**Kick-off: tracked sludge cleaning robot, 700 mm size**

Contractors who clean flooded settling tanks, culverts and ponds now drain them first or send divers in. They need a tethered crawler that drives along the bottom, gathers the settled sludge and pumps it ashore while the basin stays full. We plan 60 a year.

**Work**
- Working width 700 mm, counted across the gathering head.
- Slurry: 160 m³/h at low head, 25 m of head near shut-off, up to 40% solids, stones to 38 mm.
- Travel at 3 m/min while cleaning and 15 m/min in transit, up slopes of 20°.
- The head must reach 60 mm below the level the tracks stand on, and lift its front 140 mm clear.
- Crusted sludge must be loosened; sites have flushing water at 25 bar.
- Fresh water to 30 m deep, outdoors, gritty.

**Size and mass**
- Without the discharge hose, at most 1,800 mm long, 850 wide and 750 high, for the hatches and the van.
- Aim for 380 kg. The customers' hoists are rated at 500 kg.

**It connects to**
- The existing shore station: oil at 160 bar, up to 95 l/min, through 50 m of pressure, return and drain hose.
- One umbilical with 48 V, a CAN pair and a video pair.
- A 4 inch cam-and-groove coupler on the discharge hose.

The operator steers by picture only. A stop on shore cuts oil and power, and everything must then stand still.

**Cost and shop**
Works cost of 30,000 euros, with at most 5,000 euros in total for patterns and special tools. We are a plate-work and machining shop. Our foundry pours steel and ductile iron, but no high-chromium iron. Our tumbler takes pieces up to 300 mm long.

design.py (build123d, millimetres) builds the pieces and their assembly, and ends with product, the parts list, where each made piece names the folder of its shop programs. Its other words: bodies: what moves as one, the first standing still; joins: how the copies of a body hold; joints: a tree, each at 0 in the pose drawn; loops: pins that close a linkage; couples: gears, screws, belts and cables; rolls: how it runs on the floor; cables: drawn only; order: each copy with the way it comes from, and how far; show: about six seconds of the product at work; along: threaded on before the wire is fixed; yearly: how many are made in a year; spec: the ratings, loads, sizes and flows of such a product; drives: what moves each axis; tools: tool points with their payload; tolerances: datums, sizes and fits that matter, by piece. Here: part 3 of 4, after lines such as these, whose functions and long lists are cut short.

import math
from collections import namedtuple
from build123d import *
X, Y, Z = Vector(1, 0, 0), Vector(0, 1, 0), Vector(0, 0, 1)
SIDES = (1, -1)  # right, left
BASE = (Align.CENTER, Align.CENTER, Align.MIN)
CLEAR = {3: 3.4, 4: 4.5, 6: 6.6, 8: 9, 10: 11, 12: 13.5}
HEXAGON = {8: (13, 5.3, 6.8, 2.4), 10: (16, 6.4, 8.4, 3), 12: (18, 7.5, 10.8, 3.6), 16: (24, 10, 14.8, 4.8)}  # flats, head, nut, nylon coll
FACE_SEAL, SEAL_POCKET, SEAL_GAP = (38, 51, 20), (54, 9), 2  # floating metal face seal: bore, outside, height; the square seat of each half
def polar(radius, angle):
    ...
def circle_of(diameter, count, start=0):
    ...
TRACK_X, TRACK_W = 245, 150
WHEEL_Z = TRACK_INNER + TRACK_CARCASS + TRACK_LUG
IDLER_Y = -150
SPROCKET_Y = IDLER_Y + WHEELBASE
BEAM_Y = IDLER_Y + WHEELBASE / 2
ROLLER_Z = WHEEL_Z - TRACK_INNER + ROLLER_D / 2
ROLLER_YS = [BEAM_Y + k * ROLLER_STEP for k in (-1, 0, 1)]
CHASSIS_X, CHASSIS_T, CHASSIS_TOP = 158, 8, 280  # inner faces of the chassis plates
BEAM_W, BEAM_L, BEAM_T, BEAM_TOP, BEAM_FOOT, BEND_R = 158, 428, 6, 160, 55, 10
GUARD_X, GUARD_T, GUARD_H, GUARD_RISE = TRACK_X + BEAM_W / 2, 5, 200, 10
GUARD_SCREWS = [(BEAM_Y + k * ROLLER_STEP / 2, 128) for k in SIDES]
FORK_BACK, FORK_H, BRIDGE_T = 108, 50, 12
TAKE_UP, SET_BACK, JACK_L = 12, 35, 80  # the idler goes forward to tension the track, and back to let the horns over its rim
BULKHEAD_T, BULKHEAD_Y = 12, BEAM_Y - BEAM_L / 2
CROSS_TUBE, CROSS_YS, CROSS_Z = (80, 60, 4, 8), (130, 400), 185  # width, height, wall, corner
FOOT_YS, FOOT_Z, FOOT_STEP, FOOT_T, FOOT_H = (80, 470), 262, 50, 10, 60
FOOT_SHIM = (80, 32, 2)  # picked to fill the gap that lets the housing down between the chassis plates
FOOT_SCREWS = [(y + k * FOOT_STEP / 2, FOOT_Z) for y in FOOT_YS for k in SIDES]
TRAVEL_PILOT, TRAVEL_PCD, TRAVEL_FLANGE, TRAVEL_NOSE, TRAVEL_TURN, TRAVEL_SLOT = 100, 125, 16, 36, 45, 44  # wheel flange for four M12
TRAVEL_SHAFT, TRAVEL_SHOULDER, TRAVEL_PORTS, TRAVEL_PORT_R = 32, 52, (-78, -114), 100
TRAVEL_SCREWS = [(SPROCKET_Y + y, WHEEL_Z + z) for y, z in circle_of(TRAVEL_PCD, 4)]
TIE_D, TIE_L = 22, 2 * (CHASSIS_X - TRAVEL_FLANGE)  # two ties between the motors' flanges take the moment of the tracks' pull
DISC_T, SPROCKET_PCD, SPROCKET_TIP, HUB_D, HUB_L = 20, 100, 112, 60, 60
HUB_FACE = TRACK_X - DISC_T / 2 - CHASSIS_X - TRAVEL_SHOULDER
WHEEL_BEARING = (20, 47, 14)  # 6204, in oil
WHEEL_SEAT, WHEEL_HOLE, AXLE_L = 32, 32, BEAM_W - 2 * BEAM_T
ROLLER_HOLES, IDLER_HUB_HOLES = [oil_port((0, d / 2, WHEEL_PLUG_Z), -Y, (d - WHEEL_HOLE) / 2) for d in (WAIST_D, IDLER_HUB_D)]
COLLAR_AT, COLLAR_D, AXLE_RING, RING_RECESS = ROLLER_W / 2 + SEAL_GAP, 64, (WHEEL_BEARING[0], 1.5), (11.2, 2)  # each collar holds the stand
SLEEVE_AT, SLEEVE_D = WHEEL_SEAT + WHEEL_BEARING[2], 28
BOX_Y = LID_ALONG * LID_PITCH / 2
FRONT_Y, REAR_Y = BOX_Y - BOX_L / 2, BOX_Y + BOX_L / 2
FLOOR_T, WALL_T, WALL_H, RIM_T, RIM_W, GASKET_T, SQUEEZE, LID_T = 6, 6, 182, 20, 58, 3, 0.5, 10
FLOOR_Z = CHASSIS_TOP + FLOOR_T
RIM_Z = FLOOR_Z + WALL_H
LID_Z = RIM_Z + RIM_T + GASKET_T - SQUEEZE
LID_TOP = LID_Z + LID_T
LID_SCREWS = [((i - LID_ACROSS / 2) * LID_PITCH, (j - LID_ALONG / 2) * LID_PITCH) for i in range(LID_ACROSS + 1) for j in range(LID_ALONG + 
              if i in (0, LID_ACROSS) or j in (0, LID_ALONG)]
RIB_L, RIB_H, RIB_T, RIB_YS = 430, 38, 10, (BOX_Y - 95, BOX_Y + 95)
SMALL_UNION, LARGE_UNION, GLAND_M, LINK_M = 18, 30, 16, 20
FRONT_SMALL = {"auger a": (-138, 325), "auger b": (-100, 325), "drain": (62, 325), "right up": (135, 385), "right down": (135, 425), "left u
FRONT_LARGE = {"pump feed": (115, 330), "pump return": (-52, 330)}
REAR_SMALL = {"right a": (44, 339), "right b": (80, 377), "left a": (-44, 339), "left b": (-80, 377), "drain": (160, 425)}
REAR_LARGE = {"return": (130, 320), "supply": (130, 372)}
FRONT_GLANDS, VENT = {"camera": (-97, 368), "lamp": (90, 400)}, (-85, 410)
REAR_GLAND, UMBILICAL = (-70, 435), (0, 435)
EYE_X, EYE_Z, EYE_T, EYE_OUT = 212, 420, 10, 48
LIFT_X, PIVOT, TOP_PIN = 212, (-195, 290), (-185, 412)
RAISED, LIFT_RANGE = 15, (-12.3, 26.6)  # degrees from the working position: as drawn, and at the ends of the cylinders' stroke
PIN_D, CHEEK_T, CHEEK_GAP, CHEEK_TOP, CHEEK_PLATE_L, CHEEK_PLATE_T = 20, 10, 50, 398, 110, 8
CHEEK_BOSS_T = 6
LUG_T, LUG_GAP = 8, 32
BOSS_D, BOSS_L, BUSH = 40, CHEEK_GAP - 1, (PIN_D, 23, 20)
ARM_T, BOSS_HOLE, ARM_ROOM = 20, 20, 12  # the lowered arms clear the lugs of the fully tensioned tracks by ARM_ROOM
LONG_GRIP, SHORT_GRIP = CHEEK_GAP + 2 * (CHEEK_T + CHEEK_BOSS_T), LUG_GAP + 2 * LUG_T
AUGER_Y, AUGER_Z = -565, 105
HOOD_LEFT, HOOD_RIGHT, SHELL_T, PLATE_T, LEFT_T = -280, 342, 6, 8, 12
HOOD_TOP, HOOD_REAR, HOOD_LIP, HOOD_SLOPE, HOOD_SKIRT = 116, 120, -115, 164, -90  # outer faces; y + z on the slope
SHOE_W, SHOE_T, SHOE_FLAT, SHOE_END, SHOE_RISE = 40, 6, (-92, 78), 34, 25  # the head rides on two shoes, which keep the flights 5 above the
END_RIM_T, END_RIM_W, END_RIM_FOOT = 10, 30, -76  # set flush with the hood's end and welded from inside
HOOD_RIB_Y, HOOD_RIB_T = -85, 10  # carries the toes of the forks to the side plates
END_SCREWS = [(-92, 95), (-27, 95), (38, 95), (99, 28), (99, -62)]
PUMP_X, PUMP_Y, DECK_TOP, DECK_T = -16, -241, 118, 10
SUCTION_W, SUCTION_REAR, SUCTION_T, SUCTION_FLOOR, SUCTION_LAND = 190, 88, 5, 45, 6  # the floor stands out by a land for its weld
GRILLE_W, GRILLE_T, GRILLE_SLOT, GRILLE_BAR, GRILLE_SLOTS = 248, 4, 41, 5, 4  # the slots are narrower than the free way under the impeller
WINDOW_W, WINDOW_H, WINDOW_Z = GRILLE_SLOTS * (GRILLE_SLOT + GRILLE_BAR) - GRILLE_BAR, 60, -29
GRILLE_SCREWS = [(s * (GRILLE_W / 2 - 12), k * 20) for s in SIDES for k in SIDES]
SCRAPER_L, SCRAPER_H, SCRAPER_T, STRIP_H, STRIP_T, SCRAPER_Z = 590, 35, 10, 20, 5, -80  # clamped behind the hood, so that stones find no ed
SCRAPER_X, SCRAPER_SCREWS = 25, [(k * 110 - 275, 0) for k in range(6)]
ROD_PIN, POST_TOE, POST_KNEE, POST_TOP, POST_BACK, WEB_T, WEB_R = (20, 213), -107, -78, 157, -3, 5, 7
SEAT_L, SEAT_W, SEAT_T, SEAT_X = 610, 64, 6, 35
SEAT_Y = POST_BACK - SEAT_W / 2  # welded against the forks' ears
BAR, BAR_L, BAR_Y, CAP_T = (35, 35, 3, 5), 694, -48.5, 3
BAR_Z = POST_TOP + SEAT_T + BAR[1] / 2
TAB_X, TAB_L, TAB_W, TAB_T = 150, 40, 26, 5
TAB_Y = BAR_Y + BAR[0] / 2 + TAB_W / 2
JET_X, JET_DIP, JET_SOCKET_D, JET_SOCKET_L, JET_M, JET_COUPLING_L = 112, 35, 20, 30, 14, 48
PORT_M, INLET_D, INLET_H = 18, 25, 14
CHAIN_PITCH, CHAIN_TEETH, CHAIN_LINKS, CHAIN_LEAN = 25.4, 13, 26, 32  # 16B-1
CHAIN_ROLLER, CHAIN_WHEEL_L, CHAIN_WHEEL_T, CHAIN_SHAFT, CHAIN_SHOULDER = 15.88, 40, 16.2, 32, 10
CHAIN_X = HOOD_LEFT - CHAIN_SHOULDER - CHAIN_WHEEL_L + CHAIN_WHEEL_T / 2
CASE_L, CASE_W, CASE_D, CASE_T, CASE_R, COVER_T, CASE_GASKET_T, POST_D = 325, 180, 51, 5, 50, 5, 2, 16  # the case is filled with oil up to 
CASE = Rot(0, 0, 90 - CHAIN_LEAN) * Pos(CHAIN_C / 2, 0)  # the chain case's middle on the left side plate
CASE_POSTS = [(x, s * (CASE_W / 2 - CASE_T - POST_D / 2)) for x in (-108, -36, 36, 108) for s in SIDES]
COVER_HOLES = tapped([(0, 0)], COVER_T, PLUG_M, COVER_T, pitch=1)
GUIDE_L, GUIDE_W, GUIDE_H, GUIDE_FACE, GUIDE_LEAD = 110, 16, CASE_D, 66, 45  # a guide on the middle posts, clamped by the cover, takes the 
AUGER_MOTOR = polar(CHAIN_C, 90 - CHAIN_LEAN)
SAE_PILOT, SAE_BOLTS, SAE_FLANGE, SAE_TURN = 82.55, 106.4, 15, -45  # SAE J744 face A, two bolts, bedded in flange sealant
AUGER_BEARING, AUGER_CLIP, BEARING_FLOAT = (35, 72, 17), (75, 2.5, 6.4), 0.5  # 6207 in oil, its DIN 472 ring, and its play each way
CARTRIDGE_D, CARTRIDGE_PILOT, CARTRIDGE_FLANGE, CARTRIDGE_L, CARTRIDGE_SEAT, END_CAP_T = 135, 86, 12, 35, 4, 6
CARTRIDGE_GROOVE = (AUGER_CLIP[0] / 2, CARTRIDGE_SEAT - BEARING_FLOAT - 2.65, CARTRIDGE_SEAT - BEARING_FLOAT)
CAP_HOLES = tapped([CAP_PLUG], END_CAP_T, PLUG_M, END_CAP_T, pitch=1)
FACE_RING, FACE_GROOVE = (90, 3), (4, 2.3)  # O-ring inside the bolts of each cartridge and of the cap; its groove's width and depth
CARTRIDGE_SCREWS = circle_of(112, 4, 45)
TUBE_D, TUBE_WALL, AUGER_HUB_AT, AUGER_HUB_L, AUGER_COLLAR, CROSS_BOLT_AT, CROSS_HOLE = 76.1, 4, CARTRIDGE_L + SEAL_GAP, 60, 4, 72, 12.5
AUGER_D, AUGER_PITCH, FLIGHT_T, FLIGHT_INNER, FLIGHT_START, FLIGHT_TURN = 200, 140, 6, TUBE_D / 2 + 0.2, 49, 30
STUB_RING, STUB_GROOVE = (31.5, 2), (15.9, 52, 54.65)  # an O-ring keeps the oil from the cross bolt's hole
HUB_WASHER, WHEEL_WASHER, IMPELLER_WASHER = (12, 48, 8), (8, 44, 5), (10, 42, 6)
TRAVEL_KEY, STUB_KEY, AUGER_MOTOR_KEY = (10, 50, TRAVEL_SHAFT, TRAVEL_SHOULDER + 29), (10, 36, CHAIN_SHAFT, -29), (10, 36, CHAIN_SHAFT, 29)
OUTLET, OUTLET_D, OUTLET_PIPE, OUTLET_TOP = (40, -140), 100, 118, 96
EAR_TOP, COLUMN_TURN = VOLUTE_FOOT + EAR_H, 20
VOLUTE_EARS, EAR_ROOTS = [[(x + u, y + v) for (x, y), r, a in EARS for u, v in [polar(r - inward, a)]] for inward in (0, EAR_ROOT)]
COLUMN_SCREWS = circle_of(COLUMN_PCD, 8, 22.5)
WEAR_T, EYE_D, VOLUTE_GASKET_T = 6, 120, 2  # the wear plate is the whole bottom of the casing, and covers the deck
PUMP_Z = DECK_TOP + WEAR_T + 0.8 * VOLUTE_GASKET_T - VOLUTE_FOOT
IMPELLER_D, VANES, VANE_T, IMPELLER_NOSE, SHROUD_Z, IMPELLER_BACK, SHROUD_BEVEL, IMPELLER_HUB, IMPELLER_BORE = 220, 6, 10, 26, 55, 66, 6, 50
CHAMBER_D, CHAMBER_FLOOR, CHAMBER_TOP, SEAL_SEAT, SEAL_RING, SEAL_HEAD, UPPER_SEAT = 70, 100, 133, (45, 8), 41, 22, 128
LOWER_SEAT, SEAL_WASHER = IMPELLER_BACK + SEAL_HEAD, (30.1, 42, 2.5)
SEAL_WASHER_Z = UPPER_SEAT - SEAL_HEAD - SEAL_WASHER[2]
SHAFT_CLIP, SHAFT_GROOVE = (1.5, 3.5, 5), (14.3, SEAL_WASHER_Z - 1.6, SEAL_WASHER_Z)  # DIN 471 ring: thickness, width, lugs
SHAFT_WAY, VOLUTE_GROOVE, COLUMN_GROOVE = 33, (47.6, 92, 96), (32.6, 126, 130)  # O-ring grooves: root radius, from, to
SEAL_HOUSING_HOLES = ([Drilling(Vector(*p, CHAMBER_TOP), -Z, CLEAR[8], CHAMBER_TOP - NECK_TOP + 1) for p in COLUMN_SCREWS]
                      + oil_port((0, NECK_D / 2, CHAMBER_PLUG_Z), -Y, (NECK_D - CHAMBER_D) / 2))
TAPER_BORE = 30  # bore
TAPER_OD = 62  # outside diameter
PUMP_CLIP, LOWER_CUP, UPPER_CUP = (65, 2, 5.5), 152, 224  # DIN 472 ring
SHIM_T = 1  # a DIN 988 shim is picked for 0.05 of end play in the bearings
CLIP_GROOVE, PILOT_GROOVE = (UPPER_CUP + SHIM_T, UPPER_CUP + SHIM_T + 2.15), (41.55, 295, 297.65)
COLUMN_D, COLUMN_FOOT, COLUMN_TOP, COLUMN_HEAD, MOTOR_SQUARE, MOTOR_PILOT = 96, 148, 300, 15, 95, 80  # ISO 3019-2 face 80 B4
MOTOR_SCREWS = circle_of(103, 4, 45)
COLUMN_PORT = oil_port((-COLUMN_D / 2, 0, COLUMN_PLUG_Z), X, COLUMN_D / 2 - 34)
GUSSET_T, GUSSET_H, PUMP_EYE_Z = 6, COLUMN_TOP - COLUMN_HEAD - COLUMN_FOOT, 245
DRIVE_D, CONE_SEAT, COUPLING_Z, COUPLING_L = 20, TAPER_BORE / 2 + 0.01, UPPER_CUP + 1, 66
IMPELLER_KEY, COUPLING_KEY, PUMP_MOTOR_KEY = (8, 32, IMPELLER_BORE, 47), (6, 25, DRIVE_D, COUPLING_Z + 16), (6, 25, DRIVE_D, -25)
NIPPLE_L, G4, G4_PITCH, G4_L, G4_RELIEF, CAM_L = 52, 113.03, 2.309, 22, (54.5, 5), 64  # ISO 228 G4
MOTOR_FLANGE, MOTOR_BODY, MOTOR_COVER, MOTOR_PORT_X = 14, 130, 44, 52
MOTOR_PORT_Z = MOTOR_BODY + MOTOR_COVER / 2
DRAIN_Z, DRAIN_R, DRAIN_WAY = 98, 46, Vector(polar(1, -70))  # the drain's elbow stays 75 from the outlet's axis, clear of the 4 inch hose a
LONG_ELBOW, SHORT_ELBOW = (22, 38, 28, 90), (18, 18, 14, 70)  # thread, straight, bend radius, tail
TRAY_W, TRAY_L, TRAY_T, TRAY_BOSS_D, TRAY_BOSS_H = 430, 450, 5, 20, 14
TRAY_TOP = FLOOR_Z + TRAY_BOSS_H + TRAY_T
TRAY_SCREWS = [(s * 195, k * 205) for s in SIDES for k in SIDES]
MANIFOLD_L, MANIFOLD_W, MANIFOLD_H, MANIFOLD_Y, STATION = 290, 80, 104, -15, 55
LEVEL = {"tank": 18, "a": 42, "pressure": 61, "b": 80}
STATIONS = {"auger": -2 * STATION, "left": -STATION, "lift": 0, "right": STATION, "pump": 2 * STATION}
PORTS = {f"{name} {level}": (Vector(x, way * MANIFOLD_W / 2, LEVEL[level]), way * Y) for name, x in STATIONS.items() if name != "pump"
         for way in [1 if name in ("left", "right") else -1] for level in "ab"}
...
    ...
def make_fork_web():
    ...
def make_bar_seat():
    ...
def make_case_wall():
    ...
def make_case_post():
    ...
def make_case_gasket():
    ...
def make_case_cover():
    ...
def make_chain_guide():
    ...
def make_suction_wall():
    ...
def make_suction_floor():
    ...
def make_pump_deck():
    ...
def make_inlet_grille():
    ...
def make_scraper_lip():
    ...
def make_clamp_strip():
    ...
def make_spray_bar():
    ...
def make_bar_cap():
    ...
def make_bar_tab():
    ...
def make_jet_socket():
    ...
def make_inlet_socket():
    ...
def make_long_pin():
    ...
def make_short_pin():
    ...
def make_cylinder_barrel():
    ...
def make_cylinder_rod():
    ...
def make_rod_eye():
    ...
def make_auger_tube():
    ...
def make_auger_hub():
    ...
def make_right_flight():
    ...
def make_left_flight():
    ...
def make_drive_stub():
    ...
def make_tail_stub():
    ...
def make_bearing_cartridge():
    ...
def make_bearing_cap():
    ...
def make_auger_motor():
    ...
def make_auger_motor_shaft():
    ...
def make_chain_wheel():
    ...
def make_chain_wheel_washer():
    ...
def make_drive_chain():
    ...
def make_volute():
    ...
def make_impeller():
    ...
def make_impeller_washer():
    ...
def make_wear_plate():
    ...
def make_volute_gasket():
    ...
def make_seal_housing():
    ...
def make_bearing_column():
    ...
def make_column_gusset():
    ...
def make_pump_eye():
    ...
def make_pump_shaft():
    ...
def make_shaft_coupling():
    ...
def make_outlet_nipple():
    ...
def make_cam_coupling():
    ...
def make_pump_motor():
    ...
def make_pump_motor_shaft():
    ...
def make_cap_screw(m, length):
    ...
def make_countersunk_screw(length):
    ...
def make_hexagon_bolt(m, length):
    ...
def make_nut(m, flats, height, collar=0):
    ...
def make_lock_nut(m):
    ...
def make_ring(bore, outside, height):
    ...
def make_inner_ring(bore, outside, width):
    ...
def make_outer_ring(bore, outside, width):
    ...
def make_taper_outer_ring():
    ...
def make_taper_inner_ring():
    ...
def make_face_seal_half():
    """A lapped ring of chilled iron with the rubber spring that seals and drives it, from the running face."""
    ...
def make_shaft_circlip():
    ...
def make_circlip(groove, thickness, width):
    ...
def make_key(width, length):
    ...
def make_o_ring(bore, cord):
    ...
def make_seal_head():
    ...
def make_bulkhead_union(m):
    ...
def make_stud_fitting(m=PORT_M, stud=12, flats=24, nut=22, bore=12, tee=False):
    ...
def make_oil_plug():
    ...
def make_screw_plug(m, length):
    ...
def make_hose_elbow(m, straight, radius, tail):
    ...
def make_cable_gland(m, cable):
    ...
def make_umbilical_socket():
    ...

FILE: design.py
def make_cartridge_valve(bores):
    # A land seals in each bore below the first; the oil passes round the necks between them.
    lands = [p for (_, depth), (d, _) in zip(bores, bores[1:]) for p in ((8, -depth - 1), (d / 2 - 0.03, -depth - 2), (d / 2 - 0.03, -depth - 6), (8, -depth - 6))]
    with BuildPart() as valve:
        revolve(half_section([(0, lands[-1][1]), *lands[-2::-1], (8, -12), (VALVE_M / 2, -12), (VALVE_M / 2, 8), (21, 8), (21, 39, 1), (19, 39), (19, 41), (21, 41, 0.5),
                              (21, VALVE_TOP - 6, 1), (9, VALVE_TOP - 6), (9, VALVE_TOP), (0, VALVE_TOP)]), Axis.Z)
        extrude(hexagon(32, 0), amount=8)
        with Locations((0, -24, VALVE_PLUG)):
            Box(18, 14, 34)  # the coils' plug
    return valve.part


def make_relief_valve():
    width, height, thickness = RELIEF
    with BuildPart() as valve:
        with BuildSketch():
            Rectangle(width, height)
            holes([(0, LEVEL[level] - RELIEF_Z) for level in "ab"], PORT_M + 0.2)
        extrude(amount=thickness)
        rod((0, LEVEL["tank"] - RELIEF_Z, 0), Z, RELIEF_DRAIN, thickness / 2, Mode.SUBTRACT)
        for s in SIDES:
            rod((s * width / 4, height / 2, thickness / 2), Y, 19, 24)  # setting screws
    return valve.part


def make_banjo_bolt():
    with BuildPart() as bolt:
        extrude(hexagon(24, 0), amount=10)
        rod((0, 0, 0), -Z, PORT_M, RELIEF[2] + 12)
        rod((0, 0, -8), -Z, 10, RELIEF[2] + 4, Mode.SUBTRACT)
    return bolt.part


def make_vent_valve():
    with BuildPart() as valve:
        revolve(half_section([(0, -12), (GLAND_M / 2, -12, 0.8), (GLAND_M / 2, 0), (10, 0), (10, 30, 1), (0, 30)]), Axis.Z)
        extrude(hexagon(22, 0), amount=6)
        rod((0, 0, 20), Y, 14, 16)
        rod((0, 16, 20), Y, 20, 8)  # cap of the test port
    return valve.part


def make_pressure_sensor():
    with BuildPart() as sensor:
        revolve(half_section([(0, -12), (PORT_M / 2, -12, 0.8), (PORT_M / 2, 0), (11, 0), (11, 32, 1), (6, 32), (6, SENSOR_L), (0, SENSOR_L)]), Axis.Z)
        extrude(hexagon(24, 0), amount=9)
    return sensor.part

def make_unit(name):
    length, width, height = UNITS[name][0]
    with BuildPart() as unit:
        with BuildSketch():
            RectangleRounded(length + 28, min(width, 24), 3)
            holes([(s * (length / 2 + 7), 0) for s in SIDES], CLEAR[4])
        extrude(amount=UNIT_LUG)
        Box(length, width, height, align=BASE)
        if name == "probe":
            for s in SIDES:
                rod((4 * s, 0, 0), -Z, 2, TRAY_T + TRAY_BOSS_H - 2)  # its contacts reach down to the floor
    return unit.part


def make_standoff():
    with BuildPart() as standoff:
        extrude(hexagon(5.5, 0), amount=STANDOFF_H)
        rod((0, 0, 0), -Z, 3, 6)
        rod((0, 0, STANDOFF_H), -Z, 3, 7, Mode.SUBTRACT)
    return standoff.part


def trunnions(width):
    rod((-width / 2, 0, 0), X, 22, width)
    for s in SIDES:
        rod((s * width / 2, 0, 0), -s * X, 8, 15, Mode.SUBTRACT)


def make_camera():
    with BuildPart() as camera:
        revolve(half_section([(0, -70), (48, -70, 4), (48, -58), (66, -58, 2), (66, -38, 2), (56, -38), (56, -24, 2), (50, -24), (50, 23), (49, 24), (50, 25), (50, 84), (57, 84, 2), (57, 105, 4), (42, 105, 2), (42, 96), (0, 96)]), Axis.Z)
        with Locations((0, 0, -38)), PolarLocations(61, 6, 30):
            Cylinder(3.5, 4, align=BASE)  # screws of the rear flange
        trunnions(CAMERA_W)
        rod((0, -45, 45), -Y, 12, 15)  # cable outlet
    return camera.part


def make_camera_window():
    with BuildPart() as window:
        Cylinder(42, 3, align=BASE)
        with Locations((0, 0, 3)):
            Cylinder(19, 3, align=BASE)
            Cylinder(15, 3, align=BASE, mode=Mode.SUBTRACT)
            with PolarLocations(30, 4, 45):
                Cylinder(6, 1.5, align=BASE)
    return window.part


def make_lamp():
    with BuildPart() as lamp:
        revolve(half_section([(0, -32), (38, -32, 2), (38, 30), (46, 30, 1), (46, 40, 1), (34, 40), (34, 36), (0, 36)]), Axis.Z)
        with Locations((0, 0, 40)), PolarLocations(40, 6, 30):
            Cylinder(2.5, 1.5, align=BASE)  # screws of the rim
        trunnions(LAMP_W)
        rod((0, -30, -15), -Y, 10, 16)  # cable outlet
    return lamp.part


def make_lamp_lens():
    with BuildPart() as lens:
        Cylinder(34, 3, align=BASE)
    return lens.part


def make_jet_coupling():
    with BuildPart() as coupling:
        rod((0, 0, -10), Z, JET_M, JET_COUPLING_L + 20)
        for z, height, flats in ((0, 8, 19), (JET_COUPLING_L - 10, 10, 22)):
            extrude(hexagon(flats, z), amount=height)
        rod((0, 0, 12), Z, 24, 16)
        rod((0, 0, -10), Z, 8, JET_COUPLING_L + 20, Mode.SUBTRACT)
    return coupling.part


def make_jet_nozzle():
    with BuildPart() as nozzle:
        revolve(half_section([(JET_M / 2, 0), (13, 0), (20, 10), (20, 34), (13, 82, 2), (6, 82), (1.5, 72), (4, 12), (JET_M / 2, 12)]), Axis.Z)
    return nozzle.part


# ================================================================ places
def at(point, z_dir, x_dir=None):
    return Plane(point, x_dir=x_dir, z_dir=z_dir).location


def side(x, y=0, z=0):
    """For a plate that stands along the robot."""
    return at((x, y, z), X, Y)


def sides(x, thickness, y=0, z=0):
    """For a right and a left plate whose inner faces lie x from the middle."""
    return [side(x, y, z), side(-x - thickness, y, z)]


def around_x(angle):
    return Vector(0, *polar(1, angle))


def spots(place, points, z=0):
    return [place * Pos(*p, z) for p in points]


def point(place, *p):
    return (place * Pos(*p)).position


def way(place, direction):
    return point(place, *direction) - place.position


def hood(x):
    return HEAD * side(x, AUGER_Y, AUGER_Z)


FLIP = Rot(180, 0, 0)
HEAD = Pos(0, *PIVOT) * Rot(-RAISED, 0, 0) * Pos(0, -PIVOT[0], -PIVOT[1])
AUGER = HEAD * Pos(0, AUGER_Y, AUGER_Z)
DECK, PUMP = [HEAD * Pos(PUMP_X, PUMP_Y, z) for z in (DECK_TOP, PUMP_Z)]
COLUMN = PUMP * Rot(0, 0, COLUMN_TURN)
UP, AFT = way(HEAD, Z), way(HEAD, Y)
BOX, TRAY = Pos(0, BOX_Y), Pos(0, BOX_Y, TRAY_TOP)
MANIFOLD = TRAY * Pos(0, MANIFOLD_Y)
BOARD = TRAY * Pos(*BOARD_AT, STANDOFF_H) * Rot(0, 0, 90)
WHEELS = [side(s * TRACK_X, y, z) for s in SIDES for y, z in [*[(y, ROLLER_Z) for y in ROLLER_YS], (IDLER_Y, WHEEL_Z)]]
WHEEL_ENDS = [wheel * turn for wheel in WHEELS for turn in (Pos(), FLIP)]
TRAVEL_MOTORS = [at((s * CHASSIS_X, SPROCKET_Y, WHEEL_Z), s * X, around_x(TRAVEL_TURN)) for s in SIDES]
TRAVEL_SHAFTS = [at((s * CHASSIS_X, SPROCKET_Y, WHEEL_Z), s * X, Z) for s in SIDES]
JACKS = [at((s * TRACK_X, BULKHEAD_Y, WHEEL_Z), -Y, X) for s in SIDES]
TOP_PINS = [Vector(s * LIFT_X, *TOP_PIN) for s in SIDES]
ROD_PINS = [point(AUGER, s * LIFT_X, *ROD_PIN) for s in SIDES]
THRUST = (ROD_PINS[0] - TOP_PINS[0]).normalized()
BARRELS = [at(p, -s * X, THRUST) for s, p in zip(SIDES, TOP_PINS)]
LONG_PINS = [at((s * (LIFT_X + LONG_GRIP / 2), *p), s * X, Y) for p in (PIVOT, TOP_PIN) for s in SIDES]
SHORT_PINS = [at(p + X * SHORT_GRIP / 2, X, Y) for p in ROD_PINS]
KEYWAY = around_x(180 - CHAIN_LEAN)  # where the auger's key and cross bolts point
MOTOR_KEYWAY = around_x(180 - CHAIN_LEAN - 180 / CHAIN_TEETH)
CARTRIDGES = [AUGER * at((HOOD_RIGHT, 0, 0), -X, Y), AUGER * at((HOOD_LEFT, 0, 0), X, Y)]
AUGER_ENDS = [AUGER * at((HOOD_RIGHT, 0, 0), -X, KEYWAY), AUGER * at((HOOD_LEFT, 0, 0), X, KEYWAY)]
DRIVE = AUGER * at((HOOD_LEFT, *AUGER_MOTOR), -X, around_x(SAE_TURN))
DRIVE_SHAFT = AUGER * at((HOOD_LEFT, *AUGER_MOTOR), -X, MOTOR_KEYWAY)
CHAIN_WHEELS = [AUGER * at((CHAIN_X, 0, 0), X, KEYWAY), AUGER * at((CHAIN_X, *AUGER_MOTOR), X, MOTOR_KEYWAY)]
CASE_FACE = hood(HOOD_LEFT - LEFT_T) * CASE * FLIP
CASE_COVER = CASE_FACE * Pos(0, 0, CASE_D + 0.8 * CASE_GASKET_T)
GRILLE = AUGER * at((PUMP_X, HOOD_REAR - SHELL_T, WINDOW_Z), -Y, X)
SCRAPER = AUGER * at((SCRAPER_X, HOOD_REAR, SCRAPER_Z), Y, -X)
SPRAY_BAR = AUGER * Pos(0, BAR_Y, BAR_Z)
JETS = [SPRAY_BAR * at((s * JET_X, -BAR[0] / 2, 0), around_x(180 + JET_DIP), around_x(90 + JET_DIP)) for s in SIDES]
TABS = [AUGER * Pos(s * TAB_X, TAB_Y, POST_TOP + SEAT_T) for s in SIDES]
PUMP_MOTOR = COLUMN * Pos(0, 0, COLUMN_TOP)
NIPPLE_FOOT = PUMP * Pos(*OUTLET, OUTLET_TOP)
ELBOWS = [PUMP_MOTOR * at((s * MOTOR_PORT_X, 0, MOTOR_PORT_Z), s * X, around_x(258)) for s in SIDES]
DRAIN_ELBOW = PUMP_MOTOR * at(DRAIN_WAY * DRAIN_R + Z * DRAIN_Z, DRAIN_WAY, 0.6 * Z.cross(DRAIN_WAY) - 0.8 * Z)
TAPER_BEARINGS = [PUMP * Pos(0, 0, LOWER_CUP), PUMP * Pos(0, 0, UPPER_CUP) * FLIP]
SEAL_FACES = [PUMP * Pos(0, 0, z) * FLIP for z in (LOWER_SEAT, UPPER_SEAT)]
GUSSETS = [COLUMN * Rot(0, 0, 45 + 90 * k) for k in range(4)]
FACE_SEALS = [*[p * Pos(0, 0, COLLAR_AT - SEAL_GAP / 2) for p in WHEEL_ENDS], *[p * Pos(0, 0, CARTRIDGE_L + SEAL_GAP / 2) * FLIP for p in CARTRIDGES]]
BEARING_CAP = hood(HOOD_RIGHT + PLATE_T)
OIL_PLUGS = [*[wheel * at(h.at + h.along * 0.6, -h.along) for wheel, h in zip(WHEELS, (3 * ROLLER_HOLES + IDLER_HUB_HOLES) * 2)],
             *[place * at(h.at, -h.along) for place, h in ((COLUMN, SEAL_HOUSING_HOLES[-1]), (COLUMN, COLUMN_PORT[0]), (BEARING_CAP, CAP_HOLES[0]), (CASE_COVER, COVER_HOLES[0]))]]
FOOT_PLACES = [at((s * (CHASSIS_X + CHASSIS_T), *p), s * X) for s in SIDES for p in FOOT_SCREWS]
front = lambda x, z: at((x, FRONT_Y, z), -Y, X)
rear = lambda x, z: at((x, REAR_Y, z), Y, X)
SMALL_UNIONS = [*[front(*p) for p in FRONT_SMALL.values()], *[rear(*p) for p in REAR_SMALL.values()]]
LARGE_UNIONS = [*[front(*p) for p in FRONT_LARGE.values()], *[rear(*p) for p in REAR_LARGE.values()]]
FITTINGS = {name: MANIFOLD * at(p, out, X) for name, (p, out) in (PORTS | LARGE_PORTS).items()}
SMALL_STUDS = [FITTINGS[name] for name in PORTS if "lift" not in name]
GALLERIES = [MANIFOLD * at(p, out, Y) for p, out in GALLERY_ENDS]
VALVES = {name: MANIFOLD * Pos(x, 0, MANIFOLD_H) * Rot(0, 0, 180) for name, x in STATIONS.items()}
UNIT_PLACES = {name: TRAY * Pos(*p) * Rot(0, 0, 90) for name, (_, p) in UNITS.items()}
UPRIGHT = Rot(90, 0, 0)
CAMERA_BRACKET = Pos(CAMERA_X, 0, LID_TOP) * UPRIGHT
CAMERA = CAMERA_BRACKET * Pos(0, CAMERA_H)
LAMP_BRACKETS = [Pos(FRONT_LAMP_X, 0, LID_TOP) * UPRIGHT, BOX * Pos(*REAR_LAMP_SCREW, LID_TOP) * Rot(0, 0, REAR_LAMP_TURN) * Pos(REAR_LAMP_SLIDE, 0) * UPRIGHT]
LAMPS = [bracket * Pos(0, LAMP_H) * Rot(LAMP_DIP, 0, 0) for bracket in LAMP_BRACKETS]
BRACKET_SCREWS = [*CAMERA_SCREWS, *FRONT_LAMP_SCREWS, REAR_LAMP_SCREW]
PLAIN_SCREWS = [p for p in LID_SCREWS if p not in BRACKET_SCREWS]


if __name__ == "__main__":
    chassis_plate, cross_tube, track_beam, bulkhead, guard = make_chassis_plate(), make_cross_tube(), make_track_beam(), make_beam_bulkhead(), make_track_guard()
    leg, bridge, tie = make_idler_leg(), make_idler_bridge(), make_motor_tie()
    roller, idler_hub, idler_disc, axle, sleeve = make_roller(), make_idler_hub(), make_idler_disc(), make_axle(), make_seal_sleeve()
    wheel_inner, wheel_outer, collar, axle_ring = make_inner_ring(*WHEEL_BEARING), make_outer_ring(*WHEEL_BEARING), make_seal_collar(), make_o_ring(*AXLE_RING)
    seal_half, oil_plug, foot_shim, cheek_boss, shoe, guide = make_face_seal_half(), make_oil_plug(), make_foot_shim(), make_cheek_boss(), make_skid_shoe(), make_chain_guide()
    track, travel_motor, travel_shaft, sprocket_hub, sprocket = make_rubber_track(), make_travel_motor(), make_travel_motor_shaft(), make_sprocket_hub(), make_track_sprocket()
    foot, eye, inner_cheek, outer_cheek, bracket_top, tray_boss, rib = make_housing_foot(), make_lifting_eye(), make_inner_cheek(), make_outer_cheek(), make_bracket_top(), make_tray_boss(), make_lid_rib()
    arm, arm_boss, lug, web, case_wall, post = make_lift_arm(), make_arm_boss(), make_fork_lug(), make_fork_web(), make_case_wall(), make_case_post()
    barrel, ram, long_pin, short_pin, bush = make_cylinder_barrel(), make_cylinder_rod(), make_long_pin(), make_short_pin(), make_ring(*BUSH)
    auger_hub, right_flight, left_flight, cartridge, face_ring = make_auger_hub(), make_right_flight(), make_left_flight(), make_bearing_cartridge(), make_o_ring(*FACE_RING)
    auger_inner, auger_outer, stub_ring, auger_clip = make_inner_ring(*AUGER_BEARING), make_outer_ring(*AUGER_BEARING), make_o_ring(*STUB_RING), make_circlip(*AUGER_CLIP)
    bar_cap, tab, jet_socket, jet_coupling, jet_nozzle = make_bar_cap(), make_bar_tab(), make_jet_socket(), make_jet_coupling(), make_jet_nozzle()
    gusset, cup, cone, seal_seat, seal_head, elbow = make_column_gusset(), make_taper_outer_ring(), make_taper_inner_ring(), make_ring(31.2, SEAL_RING, SEAL_SEAT[1]), make_seal_head(), make_hose_elbow(*LONG_ELBOW)
    small_union, large_union, small_nut, large_nut = make_bulkhead_union(SMALL_UNION), make_bulkhead_union(LARGE_UNION), make_nut(SMALL_UNION, 24, 6), make_nut(LARGE_UNION, 41, 8)
    stud, tee, plug, valve, gland, standoff = make_stud_fitting(), make_stud_fitting(tee=True), make_screw_plug(PORT_M, 12), make_cartridge_valve(FOUR_WAY), make_cable_gland(GLAND_M, 7), make_standoff()
    large_stud, banjo, chain_wheel = make_stud_fitting(LARGE_PORT_M, 16, 32, 36, 18), make_banjo_bolt(), make_chain_wheel()
    lamp_bracket, lamp, lens = make_lamp_bracket(), make_lamp(), make_lamp_lens()
    coupling_key, wheel_key, hub_key = make_key(*COUPLING_KEY[:2]), make_key(*STUB_KEY[:2]), make_key(*TRAVEL_KEY[:2])
    screw = {size: make_cap_screw(*size) for size in ((3, 6), (4, 8), (6, 12), (6, 20), (8, 16), (8, 20), (8, 25), (8, 55), (10, 20), (10, 25), (10, 30), (10, 45), (12, 30), (12, 45))}
    sunk_screw, axle_screw, jack_screw, cross_bolt = make_countersunk_screw(10), make_hexagon_bolt(10, 30), make_hexagon_bolt(16, JACK_L), make_hexagon_bolt(12, 100)
    lock_nut, jack_nut = {m: make_lock_nut(m) for m in HEXAGON}, make_nut(16, HEXAGON[16][0], HEXAGON[16][2])
    washer, hub_washer, wheel_washer = make_ring(10.5, 20, WASHER_T), make_hub_washer(), make_chain_wheel_washer()
    assembly = Compound(children=[
        *[p * chassis_plate for p in sides(CHASSIS_X, CHASSIS_T)],  # Chassis plate
        *[Pos(0, y, CROSS_Z) * cross_tube for y in CROSS_YS],  # Cross tube
        *[at((s * TRACK_X, BEAM_Y, BEAM_TOP), -s * Y, s * X) * track_beam for s in SIDES],  # Track beam
        *[p * bulkhead for p in JACKS],  # Beam bulkhead
        *[p * Pos(0, 0, BULKHEAD_Y - IDLER_Y - FORK_BACK - HEXAGON[16][1]) * jack_screw for p in JACKS],  # Jack screw
        *[p * Pos(0, 0, BULKHEAD_T) * jack_nut for p in JACKS],  # Jack nut
        *[Pos(s * TRACK_X, 0) * p * leg for s in SIDES for p in sides(AXLE_L / 2, BEAM_T, IDLER_Y, WHEEL_Z)],  # Idler leg
        *[p * Pos(0, 0, BULKHEAD_Y - IDLER_Y - FORK_BACK) * bridge for p in JACKS],  # Idler bridge
        *[p * roller for p in WHEELS[:3] + WHEELS[4:7]],  # Roller
        *[p * idler_hub for p in WHEELS[3::4]],  # Idler hub
        *[p * Pos(0, 0, -DISC_T / 2) * idler_disc for p in WHEELS[3::4]],  # Idler disc
        *[p * axle for p in WHEELS],  # Axle
        *[p * Pos(0, 0, WHEEL_SEAT) * wheel_inner for p in WHEEL_ENDS],  # Wheel bearing inner ring
        *[p * Pos(0, 0, WHEEL_SEAT) * wheel_outer for p in WHEEL_ENDS],  # Wheel bearing outer ring
        *[p * Pos(0, 0, SLEEVE_AT) * sleeve for p in WHEEL_ENDS],  # Seal sleeve
        *[p * Pos(0, 0, COLLAR_AT) * collar for p in WHEEL_ENDS],  # Seal collar
        *[p * Pos(0, 0, COLLAR_AT + SEAL_POCKET[1] + RING_RECESS[1] / 2) * axle_ring for p in WHEEL_ENDS],  # Axle O-ring
        *[p * FLIP * seal_half for p in FACE_SEALS],  # Face seal turning half
        *[p * seal_half for p in FACE_SEALS],  # Face seal standing half
        *[p * oil_plug for p in OIL_PLUGS],  # Oil plug
        *[at((s * x, p.position.Y, p.position.Z), s * out * X) * axle_screw for x, out in ((CHASSIS_X, -1), (GUARD_X + GUARD_T, 1)) for s in SIDES for p in WHEELS[:4]],  # Axle screw, thread lock
        *[p * travel_motor for p in TRAVEL_MOTORS],  # Travel motor
        *[p * travel_shaft for p in TRAVEL_SHAFTS],  # Travel motor shaft
        *[side(0, *p) * tie for p in TRAVEL_SCREWS[::2]],  # Motor tie
        *[at((s * (CHASSIS_X + CHASSIS_T), *p), s * X) * screw[12, 45] for s in SIDES for p in TRAVEL_SCREWS],  # Travel motor screw, thread lock
        *[at((s * TIE_L / 2, *p), -s * X, Y) * lock_nut[12] for s in SIDES for p in TRAVEL_SCREWS[1::2]],  # Travel motor nut
        *[p * key_plane(TRAVEL_KEY).location * hub_key for p in TRAVEL_SHAFTS],  # Hub key
        *[p * Pos(0, 0, TRAVEL_SHOULDER) * sprocket_hub for p in TRAVEL_SHAFTS],  # Sprocket hub
        *[p * Pos(0, 0, TRAVEL_SHOULDER + HUB_FACE) * sprocket for p in TRAVEL_SHAFTS],  # Track sprocket
        *[q * screw[10, 30] for p in TRAVEL_SHAFTS for q in spots(p, circle_of(SPROCKET_PCD, 6), TRAVEL_SHOULDER + HUB_FACE + DISC_T)],  # Sprocket screw, thread lock
        *[p * Pos(0, 0, TRAVEL_SHOULDER + HUB_L) * hub_washer for p in TRAVEL_SHAFTS],  # Hub washer
        *[p * Pos(0, 0, TRAVEL_SHOULDER + HUB_L + HUB_WASHER[2]) * screw[12, 30] for p in TRAVEL_SHAFTS],  # Hub screw, thread lock
        *[side(s * TRACK_X, BEAM_Y, WHEEL_Z) * track for s in SIDES],  # Rubber track
        *[p * guard for p in sides(GUARD_X, GUARD_T)],  # Track guard
        *[at((s * (GUARD_X + GUARD_T), *p), s * X) * screw[6, 12] for s in SIDES for p in GUARD_SCREWS],  # Guard screw, thread lock

        BOX * Pos(0, 0, CHASSIS_TOP) * make_housing_floor(),  # Housing floor-1
        BOX * Pos(0, 0, FLOOR_Z) * make_front_wall(),  # Front wall-1
        BOX * Pos(0, 0, FLOOR_Z) * Rot(0, 0, 180) * make_rear_wall(),  # Rear wall-1
        BOX * Pos(0, 0, RIM_Z) * make_housing_rim(),  # Housing rim-1
        *[p * foot for p in sides(CHASSIS_X - FOOT_SHIM[2] - FOOT_T, FOOT_T, BOX_Y, CHASSIS_TOP)],  # Housing foot
        side(-FOOT_T / 2, BOX_Y, CHASSIS_TOP) * make_floor_rib(),  # Floor rib-1
        *[p * foot_shim for y in FOOT_YS for p in sides(CHASSIS_X - FOOT_SHIM[2], FOOT_SHIM[2], y, FOOT_Z)],  # Foot shim
        *[p * washer for p in FOOT_PLACES],  # Foot washer
        *[p * Pos(0, 0, WASHER_T) * screw[10, 25] for p in FOOT_PLACES],  # Foot screw, thread lock
        *[p * eye for p in sides(EYE_X - EYE_T, EYE_T, REAR_Y, EYE_Z)],  # Lifting eye
        *[p * inner_cheek for p in sides(LIFT_X - CHEEK_GAP / 2 - CHEEK_T, CHEEK_T)],  # Inner cheek
        *[p * outer_cheek for p in sides(LIFT_X + CHEEK_GAP / 2, CHEEK_T)],  # Outer cheek
        *[side(s * LIFT_X + x, *p) * cheek_boss for x in (LONG_GRIP / 2 - CHEEK_BOSS_T, -LONG_GRIP / 2) for s in SIDES for p in (PIVOT, TOP_PIN)],  # Cheek boss
        *[at((s * LIFT_X, 0, CHEEK_TOP - 3 - CHEEK_PLATE_T * (s > 0)), s * Z, s * X) * bracket_top for s in SIDES],  # Bracket top
        *[p * tray_boss for p in spots(BOX, TRAY_SCREWS, FLOOR_Z)],  # Tray boss
        BOX * Pos(0, 0, RIM_Z + RIM_T) * make_lid_gasket(),  # Lid gasket-1
        BOX * Pos(0, 0, LID_Z) * make_lid(),  # Lid-1
        *[Pos(0, y + RIB_T / 2, LID_Z) * UPRIGHT * rib for y in RIB_YS],  # Lid rib
        *[p * washer for p in spots(BOX, PLAIN_SCREWS, LID_TOP) + spots(BOX, BRACKET_SCREWS, LID_TOP + BRACKET_T)],  # Lid washer
        *[p * screw[10, 25] for p in spots(BOX, PLAIN_SCREWS, LID_TOP + WASHER_T)],  # Lid screw
        *[p * screw[10, 30] for p in spots(BOX, BRACKET_SCREWS, LID_TOP + BRACKET_T + WASHER_T)],  # Bracket screw
        *[p * small_union for p in SMALL_UNIONS],  # Small union
        *[p * Pos(0, 0, -WALL_T) * FLIP * small_nut for p in SMALL_UNIONS],  # Small union nut
        *[p * large_union for p in LARGE_UNIONS],  # Large union
        *[p * Pos(0, 0, -WALL_T) * FLIP * large_nut for p in LARGE_UNIONS],  # Large union nut
        *[p * gland for p in (*[front(*p) for p in FRONT_GLANDS.values()], rear(*REAR_GLAND))],  # Cable gland
        rear(*UMBILICAL) * make_umbilical_socket(),  # Umbilical socket-1
        rear(*UMBILICAL) * Pos(0, 0, -WALL_T) * FLIP * make_nut(LINK_M, 27, 6),  # Umbilical nut-1
        front(*VENT) * make_vent_valve(),  # Vent valve-1

        TRAY * Pos(0, 0, -TRAY_T) * make_tray(),  # Tray-1
        *[p * screw[6, 12] for p in spots(TRAY, TRAY_SCREWS)],  # Tray screw
        MANIFOLD * make_manifold(),  # Manifold-1
        *[p * FLIP * screw[8, 20] for p in spots(MANIFOLD, MANIFOLD_SCREWS, -TRAY_T)],  # Manifold screw
        *[VALVES[name] * valve for name in ("left", "right")],  # Travel valve
        VALVES["auger"] * valve,  # Auger valve-1
        VALVES["pump"] * make_cartridge_valve(TWO_WAY),  # Pump valve-1
        VALVES["lift"] * valve,  # Lift valve-1
        MANIFOLD * at((STATIONS["lift"], MANIFOLD_W / 2, RELIEF_Z), Y, -X) * make_relief_valve(),  # Lift relief valve-1
        *[MANIFOLD * at(p + out * RELIEF[2], out, X) * banjo for p, out in RELIEF_PORTS],  # Banjo bolt
        *[p * stud for p in (*SMALL_STUDS, SPRAY_BAR * Pos(0, 0, BAR[1] / 2 + INLET_H))],  # Stud fitting
        *[FITTINGS[name] * large_stud for name in LARGE_PORTS],  # Large stud fitting
        *[FITTINGS[name] * tee for name in ("lift a", "lift b")],  # Tee fitting
        *[p * plug for p in GALLERIES[:3]],  # Gallery plug
        GALLERIES[3] * make_pressure_sensor(),  # Pressure sensor-1
        *[p * standoff for p in spots(TRAY, STANDOFFS)],  # Standoff
        BOARD * make_valve_board(),  # Valve board-1
        *[p * screw[3, 6] for p in spots(BOARD, BOARD_SCREWS, BOARD_T)],  # Board screw
        UNIT_PLACES["converter"] * make_unit("converter"),  # Converter-1
        UNIT_PLACES["video"] * make_unit("video"),  # Video link-1
        UNIT_PLACES["strip"] * make_unit("strip"),  # Terminal strip-1
        UNIT_PLACES["probe"] * make_unit("probe"),  # Leak probe-1
        *[p * screw[4, 8] for p in spots(TRAY, UNIT_SCREWS, UNIT_LUG)],  # Unit screw

        CAMERA_BRACKET * make_camera_bracket(),  # Camera bracket-1
        CAMERA * make_camera(),  # Camera-1
        CAMERA * Pos(0, 0, 96) * make_camera_window(),  # Camera window-1
        *[p * lamp_bracket for p in LAMP_BRACKETS],  # Lamp bracket
        *[p * lamp for p in LAMPS],  # Lamp
        *[p * Pos(0, 0, 36) * lens for p in LAMPS],  # Lamp lens
        *[p * at((s * (w / 2 + BRACKET_T), 0, 0), s * X) * screw[8, 16] for p, w in zip((CAMERA, *LAMPS), (CAMERA_W, LAMP_W, LAMP_W)) for s in SIDES],  # Tilt screw

        hood(HOOD_LEFT) * make_hood(),  # Hood-1
        hood(HOOD_LEFT - LEFT_T) * make_left_side_plate(),  # Left side plate-1
        hood(HOOD_RIGHT - END_RIM_T) * make_end_rim(),  # End rim-1
        AUGER * Pos(HOOD_LEFT, HOOD_RIB_Y + HOOD_RIB_T, HOOD_TOP - SHELL_T) * UPRIGHT * make_hood_rib(),  # Hood rib-1
        hood(HOOD_RIGHT) * make_right_side_plate(),  # Right side plate-1
        *[hood(x) * shoe for x in (HOOD_RIGHT + PLATE_T - SHOE_W, HOOD_LEFT - LEFT_T)],  # Skid shoe
        *[p * screw[10, 20] for p in spots(hood(HOOD_RIGHT), END_SCREWS, PLATE_T)],  # Side plate screw, thread lock
        *[hood(s * LIFT_X - ARM_T / 2) * arm for s in SIDES],  # Lift arm
        *[side(s * LIFT_X - BOSS_L / 2, *PIVOT) * arm_boss for s in SIDES],  # Arm boss
        *[at((s * LIFT_X + k * (BOSS_L / 2 - 1), *PIVOT), -k * X) * bush for s in SIDES for k in SIDES],  # Pivot bush
        *[hood(s * LIFT_X + x) * lug for s in SIDES for x in (LUG_GAP / 2, -LUG_GAP / 2 - LUG_T)],  # Fork lug
        *[hood(s * LIFT_X) * web for s in SIDES],  # Fork web
        AUGER * Pos(SEAT_X, SEAT_Y, POST_TOP) * make_bar_seat(),  # Bar seat-1
        *[CASE_FACE * Rot(0, 0, turn) * case_wall for turn in (0, 180)],  # Case wall
        *[p * post for p in spots(CASE_FACE, CASE_POSTS)],  # Case post
        *[CASE_FACE * Rot(0, 0, turn) * Pos(0, GUIDE_FACE) * guide for turn in (0, 180)],  # Chain guide
        CASE_FACE * Pos(0, 0, CASE_D) * make_case_gasket(),  # Case gasket-1
        CASE_COVER * make_case_cover(),  # Case cover-1
        *[p * screw[8, 20] for p in spots(CASE_COVER, CASE_POSTS, COVER_T)],  # Cover screw, thread lock
        DECK * Pos(0, 0, SUCTION_FLOOR - DECK_TOP) * make_suction_wall(),  # Suction wall-1
        DECK * Pos(0, 0, SUCTION_FLOOR - DECK_TOP - SUCTION_T) * make_suction_floor(),  # Suction floor-1
        DECK * Pos(0, 0, -DECK_T) * make_pump_deck(),  # Pump deck-1
        GRILLE * make_inlet_grille(),  # Inlet grille-1
        *[p * sunk_screw for p in spots(GRILLE, GRILLE_SCREWS, GRILLE_T)],  # Grille screw, thread lock
        SCRAPER * make_scraper_lip(),  # Scraper lip-1
        SCRAPER * Pos(0, 0, SCRAPER_T - 1) * make_clamp_strip(),  # Clamp strip-1

        *[p * screw[6, 20] for p in spots(SCRAPER, SCRAPER_SCREWS, SCRAPER_T - 1 + STRIP_T)],  # Scraper screw, thread lock

        SPRAY_BAR * make_spray_bar(),  # Spray bar-1
        *[SPRAY_BAR * at((s * BAR_L / 2, 0, 0), s * X, Y) * bar_cap for s in SIDES],  # Bar cap
        *[p * tab for p in TABS],  # Bar tab
        *[p * Pos(0, 0, TAB_T) * screw[8, 25] for p in TABS],  # Tab screw
        *[p * Pos(0, 0, -SEAT_T) * FLIP * lock_nut[8] for p in TABS],  # Tab nut
        SPRAY_BAR * Pos(0, 0, BAR[1] / 2) * make_inlet_socket(),  # Inlet socket-1
        *[p * jet_socket for p in JETS],  # Jet socket
        *[p * Pos(0, 0, JET_SOCKET_L) * jet_coupling for p in JETS],  # Jet coupling
        *[p * Pos(0, 0, JET_SOCKET_L + JET_COUPLING_L) * jet_nozzle for p in JETS],  # Jet nozzle

        *[p * barrel for p in BARRELS],  # Cylinder barrel
        *[at(p, X, THRUST) * ram for p in ROD_PINS],  # Cylinder rod
        *[at(p, X, THRUST) * make_rod_eye() for p in ROD_PINS],  # Rod eye
        *[p * long_pin for p in LONG_PINS],  # Long pin
        *[p * short_pin for p in SHORT_PINS],  # Short pin
        *[p * Pos(0, 0, -grip) * FLIP * lock_nut[16] for pins, grip in ((LONG_PINS, LONG_GRIP), (SHORT_PINS, SHORT_GRIP)) for p in pins],  # Pin nut

        *[p * cartridge for p in CARTRIDGES],  # Bearing cartridge
        *[p * Pos(0, 0, CARTRIDGE_SEAT) * auger_inner for p in CARTRIDGES],  # Auger bearing inner ring
        *[p * Pos(0, 0, CARTRIDGE_SEAT) * auger_outer for p in CARTRIDGES],  # Auger bearing outer ring
        *[p * Pos(0, 0, CARTRIDGE_GROOVE[2] - AUGER_CLIP[1]) * auger_clip for p in CARTRIDGES],  # Auger circlip
        *[p * Pos(0, 0, FACE_GROOVE[1] - FACE_RING[1] / 2) * face_ring for p in (*CARTRIDGES, BEARING_CAP)],  # Cartridge O-ring
        *[p * screw[10, 45] for p in spots(CARTRIDGES[0], CARTRIDGE_SCREWS, CARTRIDGE_FLANGE)],  # Cartridge bolt
        *[p * screw[10, 25] for p in spots(CARTRIDGES[1], CARTRIDGE_SCREWS, CARTRIDGE_FLANGE)],  # Cartridge screw, thread lock
        BEARING_CAP * make_bearing_cap(),  # Bearing cap-1
        *[p * lock_nut[10] for p in spots(BEARING_CAP, CARTRIDGE_SCREWS, END_CAP_T)],  # Cartridge nut
        AUGER_ENDS[1] * Pos(0, 0, (HOOD_RIGHT - HOOD_LEFT) / 2) * make_auger_tube(),  # Auger tube-1
        *[p * Pos(0, 0, AUGER_HUB_AT) * auger_hub for p in AUGER_ENDS],  # Auger hub
        *[AUGER_ENDS[0] * Pos(0, 0, FLIGHT_START + k * AUGER_PITCH / 2) * Rot(0, 0, FLIGHT_TURN + 180 * k) * right_flight for k in range(4)],  # Right flight
        *[AUGER_ENDS[1] * Pos(0, 0, FLIGHT_START + k * AUGER_PITCH / 2) * Rot(0, 0, -FLIGHT_TURN - 180 * k) * left_flight for k in range(3)],  # Left flight
        AUGER_ENDS[0] * make_tail_stub(),  # Tail stub-1
        AUGER_ENDS[1] * make_drive_stub(),  # Drive stub-1
        *[p * Pos(0, 0, sum(STUB_GROOVE[1:]) / 2) * stub_ring for p in AUGER_ENDS],  # Stub O-ring
        *[p * at((TUBE_D / 2, 0, CROSS_BOLT_AT), X) * cross_bolt for p in AUGER_ENDS],  # Cross bolt
        *[p * at((-TUBE_D / 2, 0, CROSS_BOLT_AT), -X) * lock_nut[12] for p in AUGER_ENDS],  # Cross bolt nut
        DRIVE * make_auger_motor(),  # Auger motor-1
        DRIVE_SHAFT * make_auger_motor_shaft(),  # Auger motor shaft-1
        *[p * FLIP * screw[12, 30] for p in spots(DRIVE, circle_of(SAE_BOLTS, 2), -SAE_FLANGE)],  # Auger motor screw, thread lock
        *[p * key_plane(key).location * wheel_key for p, key in ((AUGER_ENDS[1], STUB_KEY), (DRIVE_SHAFT, AUGER_MOTOR_KEY))],  # Chain wheel key
        *[p * chain_wheel for p in CHAIN_WHEELS],  # Chain wheel
        *[p * FLIP * Pos(0, 0, CHAIN_WHEEL_T / 2) * wheel_washer for p in CHAIN_WHEELS],  # Chain wheel washer
        *[p * FLIP * Pos(0, 0, CHAIN_WHEEL_T / 2 + WHEEL_WASHER[2]) * screw[8, 20] for p in CHAIN_WHEELS],  # Chain wheel screw, thread lock
        hood(CHAIN_X) * CASE * make_drive_chain(),  # Drive chain-1

        DECK * make_wear_plate(),  # Wear plate-1
        DECK * Pos(0, 0, WEAR_T) * make_volute_gasket(),  # Volute gasket-1
        PUMP * make_volute(),  # Volute-1
        *[p * screw[10, 30] for p in spots(PUMP, VOLUTE_EARS, EAR_TOP)],  # Volute screw, thread lock
        PUMP * make_impeller(),  # Impeller-1
        PUMP * key_plane(IMPELLER_KEY).location * make_key(*IMPELLER_KEY[:2]),  # Impeller key-1
        PUMP * Pos(0, 0, IMPELLER_NOSE - IMPELLER_WASHER[2]) * make_impeller_washer(),  # Impeller washer-1
        PUMP * Pos(0, 0, IMPELLER_NOSE - IMPELLER_WASHER[2]) * FLIP * screw[10, 25],  # Impeller screw, thread lock-1
        COLUMN * make_seal_housing(),  # Seal housing-1
        PUMP * Pos(0, 0, VOLUTE_GROOVE[1] + 2) * make_o_ring(2 * VOLUTE_GROOVE[0], 3),  # Volute O-ring-1
        PUMP * Pos(0, 0, COLUMN_GROOVE[1] + 2) * make_o_ring(2 * COLUMN_GROOVE[0], 3),  # Column O-ring-1
        PUMP * Pos(0, 0, sum(PILOT_GROOVE[1:]) / 2) * make_o_ring(MOTOR_PILOT - 1, 2),  # Motor O-ring-1
        *[p * FLIP * seal_seat for p in SEAL_FACES],  # Mechanical seal seat
        *[p * seal_head for p in SEAL_FACES],  # Mechanical seal head
        *[p * Pos(0, 0, -0.8) * FLIP * make_ring(SEAL_RING, SEAL_SEAT[0] + 0.6, SEAL_SEAT[1] - 0.8) for p in SEAL_FACES],  # Mechanical seal cup
        *[p * Pos(0, 0, 5) * make_ring(TAPER_BORE - 1, 34, SEAL_HEAD - 5) for p in SEAL_FACES],  # Mechanical seal bellows
        PUMP * Pos(0, 0, SEAL_WASHER_Z) * make_ring(*SEAL_WASHER),  # Seal washer-1
        PUMP * Pos(0, 0, SEAL_WASHER_Z - SHAFT_CLIP[0]) * make_shaft_circlip(),  # Seal circlip-1
        COLUMN * make_bearing_column(),  # Bearing column-1
        *[p * Pos(COLUMN_D / 2, GUSSET_T / 2, COLUMN_FOOT) * UPRIGHT * gusset for p in GUSSETS],  # Column gusset
        COLUMN * Pos(COLUMN_D / 2, GUSSET_T / 2, PUMP_EYE_Z) * UPRIGHT * make_pump_eye(),  # Pump eye-1
        *[p * screw[8, 55] for p in spots(COLUMN, COLUMN_SCREWS, COLUMN_FOOT)],  # Column screw, thread lock
        PUMP * make_pump_shaft(),  # Pump shaft-1
        *[p * cup for p in TAPER_BEARINGS],  # Pump bearing outer ring
        *[p * cone for p in TAPER_BEARINGS],  # Pump bearing inner ring
        PUMP * Pos(0, 0, UPPER_CUP) * make_ring(50, TAPER_OD - 0.2, SHIM_T),  # Bearing shim-1
        PUMP * Pos(0, 0, CLIP_GROOVE[0]) * make_circlip(*PUMP_CLIP),  # Pump circlip-1
        *[p * key_plane(key).location * coupling_key for p, key in ((PUMP, COUPLING_KEY), (PUMP * Pos(0, 0, COLUMN_TOP), PUMP_MOTOR_KEY))],  # Coupling key
        PUMP * Pos(0, 0, COUPLING_Z) * make_shaft_coupling(),  # Shaft coupling-1
        PUMP_MOTOR * make_pump_motor(),  # Pump motor-1
        PUMP * Pos(0, 0, COLUMN_TOP) * make_pump_motor_shaft(),  # Pump motor shaft-1
        *[p * screw[8, 25] for p in spots(PUMP_MOTOR, MOTOR_SCREWS, MOTOR_FLANGE)],  # Pump motor screw, thread lock
        *[p * elbow for p in ELBOWS],  # Hose elbow
        DRAIN_ELBOW * make_hose_elbow(*SHORT_ELBOW),  # Drain elbow-1
        NIPPLE_FOOT * make_outlet_nipple(),  # Outlet nipple-1
        NIPPLE_FOOT * Pos(0, 0, NIPPLE_L - G4_L - 1) * make_cam_coupling(),  # Cam coupling-1
    ])


# ================================================================ product
RED, YELLOW, PUMP_YELLOW, BLACK, BAR_GREY = "#cf4228 paint", "#e6a81e paint", "#d2b41a paint", "#1c1c1e paint", "#3b3935 paint"
S235, S355, C45, STAINLESS, NBR = "mild steel S235", "structural steel S355", "steel C45", "stainless steel 304", "rubber NBR"


def each(name, first, last=0):
    """The copies first to last of a piece, or 1 to first."""
    return [f"{name}-{k}" for k in (range(first, last + 1) if last else range(1, first + 1))]


def made(material, finish, *names):
    return {name: {"folder": name.lower().replace(" ", "_"), "material": material, "finish": finish} for name in names}


def screws(size, *names):
    return {name: {"bought": size, "material": "stainless steel 316", "finish": "blackened steel"} for name in names}


def bought(what, material, finish, grams, *threads):
    return {"bought": what, "material": material, "finish": finish, "grams": grams, **({"threads": list(threads)} if threads else {})}


def thread(male, d, pitch, start, end):
    start, end = [(0, 0, p) if isinstance(p, (int, float)) else p for p in (start, end)]
    return {"male": male, "d": d, "pitch": pitch, "from": start, "to": end}


def trunnion_threads(width):
    return [thread(False, 8, 1.25, (s * width / 2, 0, 0), (s * (width / 2 - 15), 0, 0)) for s in SIDES]


TRAVEL_UNIT = "orbital hydraulic wheel motor 315 cm3, 600 N m at 140 bar, with taper roller bearings, counterbalance brake valves and 140 bar reliefs"
AUGER_UNIT = "orbital hydraulic motor 160 cm3, 330 N m at 160 bar, SAE A, 32 mm shaft, with cross-port relief valves"
PUMP_UNIT = "hydraulic gear motor 28 cm3, 64 N m at 160 bar, 2200 rpm, with case drain and anti-cavitation valve"
CYLINDER_UNIT = "hydraulic cylinder 50/25 x 80, eye ends for 20 mm pins, 180 bar"
CAMERA_UNIT, LAMP_UNIT = "underwater camera 24 V 6 W with four LEDs, 100 m depth", "underwater LED lamp 24 V 18 W, 100 m depth"
SEAL_UNIT, TAPER_UNIT, BALL_UNIT = "mechanical seal 30 mm, silicon carbide faces, FKM, 12 bar", "taper roller bearing 30206, 30 x 62 x 17.25", "stainless ball bearing 6207, 35 x 72 x 17"
FACE_SEAL_UNIT = "floating metal face seal 38 x 51 x 20 for square seats of 54 x 9, lapped rings on nbr springs, oil filled, 3 bar"
VALVE_THREAD, PORT_THREAD = thread(True, VALVE_M, 2, 0, -12), thread(True, PORT_M, 1.5, 0, -12)
pieces = {
    **made(S355, RED, "Chassis plate", "Cross tube", "Beam bulkhead", "Track guard", "Left side plate", "Right side plate", "End rim", "Lift arm", "Arm boss", "Fork lug", "Bar seat",
           "Case post", "Case cover", "Suction floor", "Pump deck", "Clamp strip", "Bearing cartridge", "Bearing cap", "Hood", "Hood rib", "Motor tie", "Idler leg", "Idler bridge", "Skid shoe"),
    **made(S235, RED, "Track beam", "Fork web", "Case wall", "Suction wall"),
    **made(S355, YELLOW, "Housing floor", "Front wall", "Rear wall", "Housing rim", "Housing foot", "Floor rib", "Lifting eye", "Inner cheek", "Outer cheek", "Cheek boss", "Bracket top", "Tray boss", "Lid", "Lid rib", "Outlet nipple"),
    **made(S355, PUMP_YELLOW, "Seal housing", "Bearing column", "Column gusset", "Pump eye"),
    **made(S355, BLACK, "Idler hub", "Idler disc", "Auger tube", "Auger hub", "Right flight", "Left flight"),
    **made(S235, BAR_GREY, "Spray bar", "Bar cap", "Bar tab", "Jet socket", "Inlet socket"),
    **made(C45, BLACK, "Roller", "Sprocket hub"),
    **made("wear steel 450 HB", BLACK, "Track sprocket", "Wear plate", "Hub washer", "Chain wheel washer", "Impeller washer"),
    **made(STAINLESS, "stainless steel", "Axle", "Seal sleeve", "Seal collar", "Foot shim", "Inlet grille", "Camera bracket", "Lamp bracket"),
    **made("stainless steel 420", "blackened steel", "Long pin", "Short pin"),
    **made("stainless steel 420", "stainless steel", "Drive stub", "Tail stub", "Pump shaft"),
    **made(C45, "blackened steel", "Shaft coupling"),
    **made("cast steel", YELLOW, "Volute"),
    **made("ductile iron", YELLOW, "Impeller"),
    **made(NBR, "black rubber", "Lid gasket", "Case gasket", "Volute gasket"),
    **made("acetal (POM)", "black plastic", "Chain guide"),
    **made("rubber NR", "black rubber", "Scraper lip"),
    **made("aluminium 5052-H32", "aluminium", "Tray"),
    **made("aluminium 6061-T6", "aluminium", "Manifold"),
    **made("FR4", "green", "Valve board"),
    **screws("ISO4762 M3x6", "Board screw"), **screws("ISO4762 M4x8", "Unit screw"), **screws("ISO10642 M6x10", "Grille screw, thread lock"),
    **screws("ISO4762 M6x12", "Guard screw, thread lock", "Tray screw"), **screws("ISO4762 M6x20", "Scraper screw, thread lock"), **screws("ISO4762 M8x16", "Tilt screw"),
    **screws("ISO4762 M8x20", "Manifold screw", "Cover screw, thread lock", "Chain wheel screw, thread lock"), **screws("ISO4762 M8x25", "Pump motor screw, thread lock", "Tab screw"),
    **screws("ISO4762 M8x55", "Column screw, thread lock"),
    **screws("ISO4762 M10x20", "Side plate screw, thread lock"),
    **screws("ISO4762 M10x25", "Lid screw", "Cartridge screw, thread lock", "Foot screw, thread lock", "Impeller screw, thread lock"),
    **screws("ISO4017 M10x30", "Axle screw, thread lock"), **screws("ISO4762 M10x30", "Sprocket screw, thread lock", "Bracket screw", "Volute screw, thread lock"), **screws("ISO4762 M10x45", "Cartridge bolt"),
    **screws("ISO4762 M12x30", "Hub screw, thread lock", "Auger motor screw, thread lock"), **screws("ISO4762 M12x45", "Travel motor screw, thread lock"),
    **screws("ISO4017 M12x100", "Cross bolt"), **screws(f"ISO4017 M16x{JACK_L}", "Jack screw"), **screws("ISO4032 M16", "Jack nut"), **screws("ISO7089 M10", "Lid washer", "Foot washer"),
    **screws("ISO7040 M8", "Tab nut"), **screws("ISO7040 M10", "Cartridge nut"), **screws("ISO7040 M12", "Cross bolt nut", "Travel motor nut"), **screws("ISO7040 M16", "Pin nut"),
    "Hub key": bought("parallel key DIN6885 A 10 x 8 x 50", C45, "bright steel", 30),
    "Chain wheel key": bought("parallel key DIN6885 A 10 x 8 x 36, quenched and tempered", "alloy steel 42CrMo4", "bright steel", 21),
    "Impeller key": bought("parallel key DIN6885 A 8 x 7 x 32", "stainless steel 316", "bright steel", 13),
    "Seal washer": bought("support ring DIN 988 30 x 42 x 2.5", "spring steel", "bright steel", 13), "Bearing shim": bought("shim ring DIN 988 50 x 62 x 1", "spring steel", "bright steel", 8),
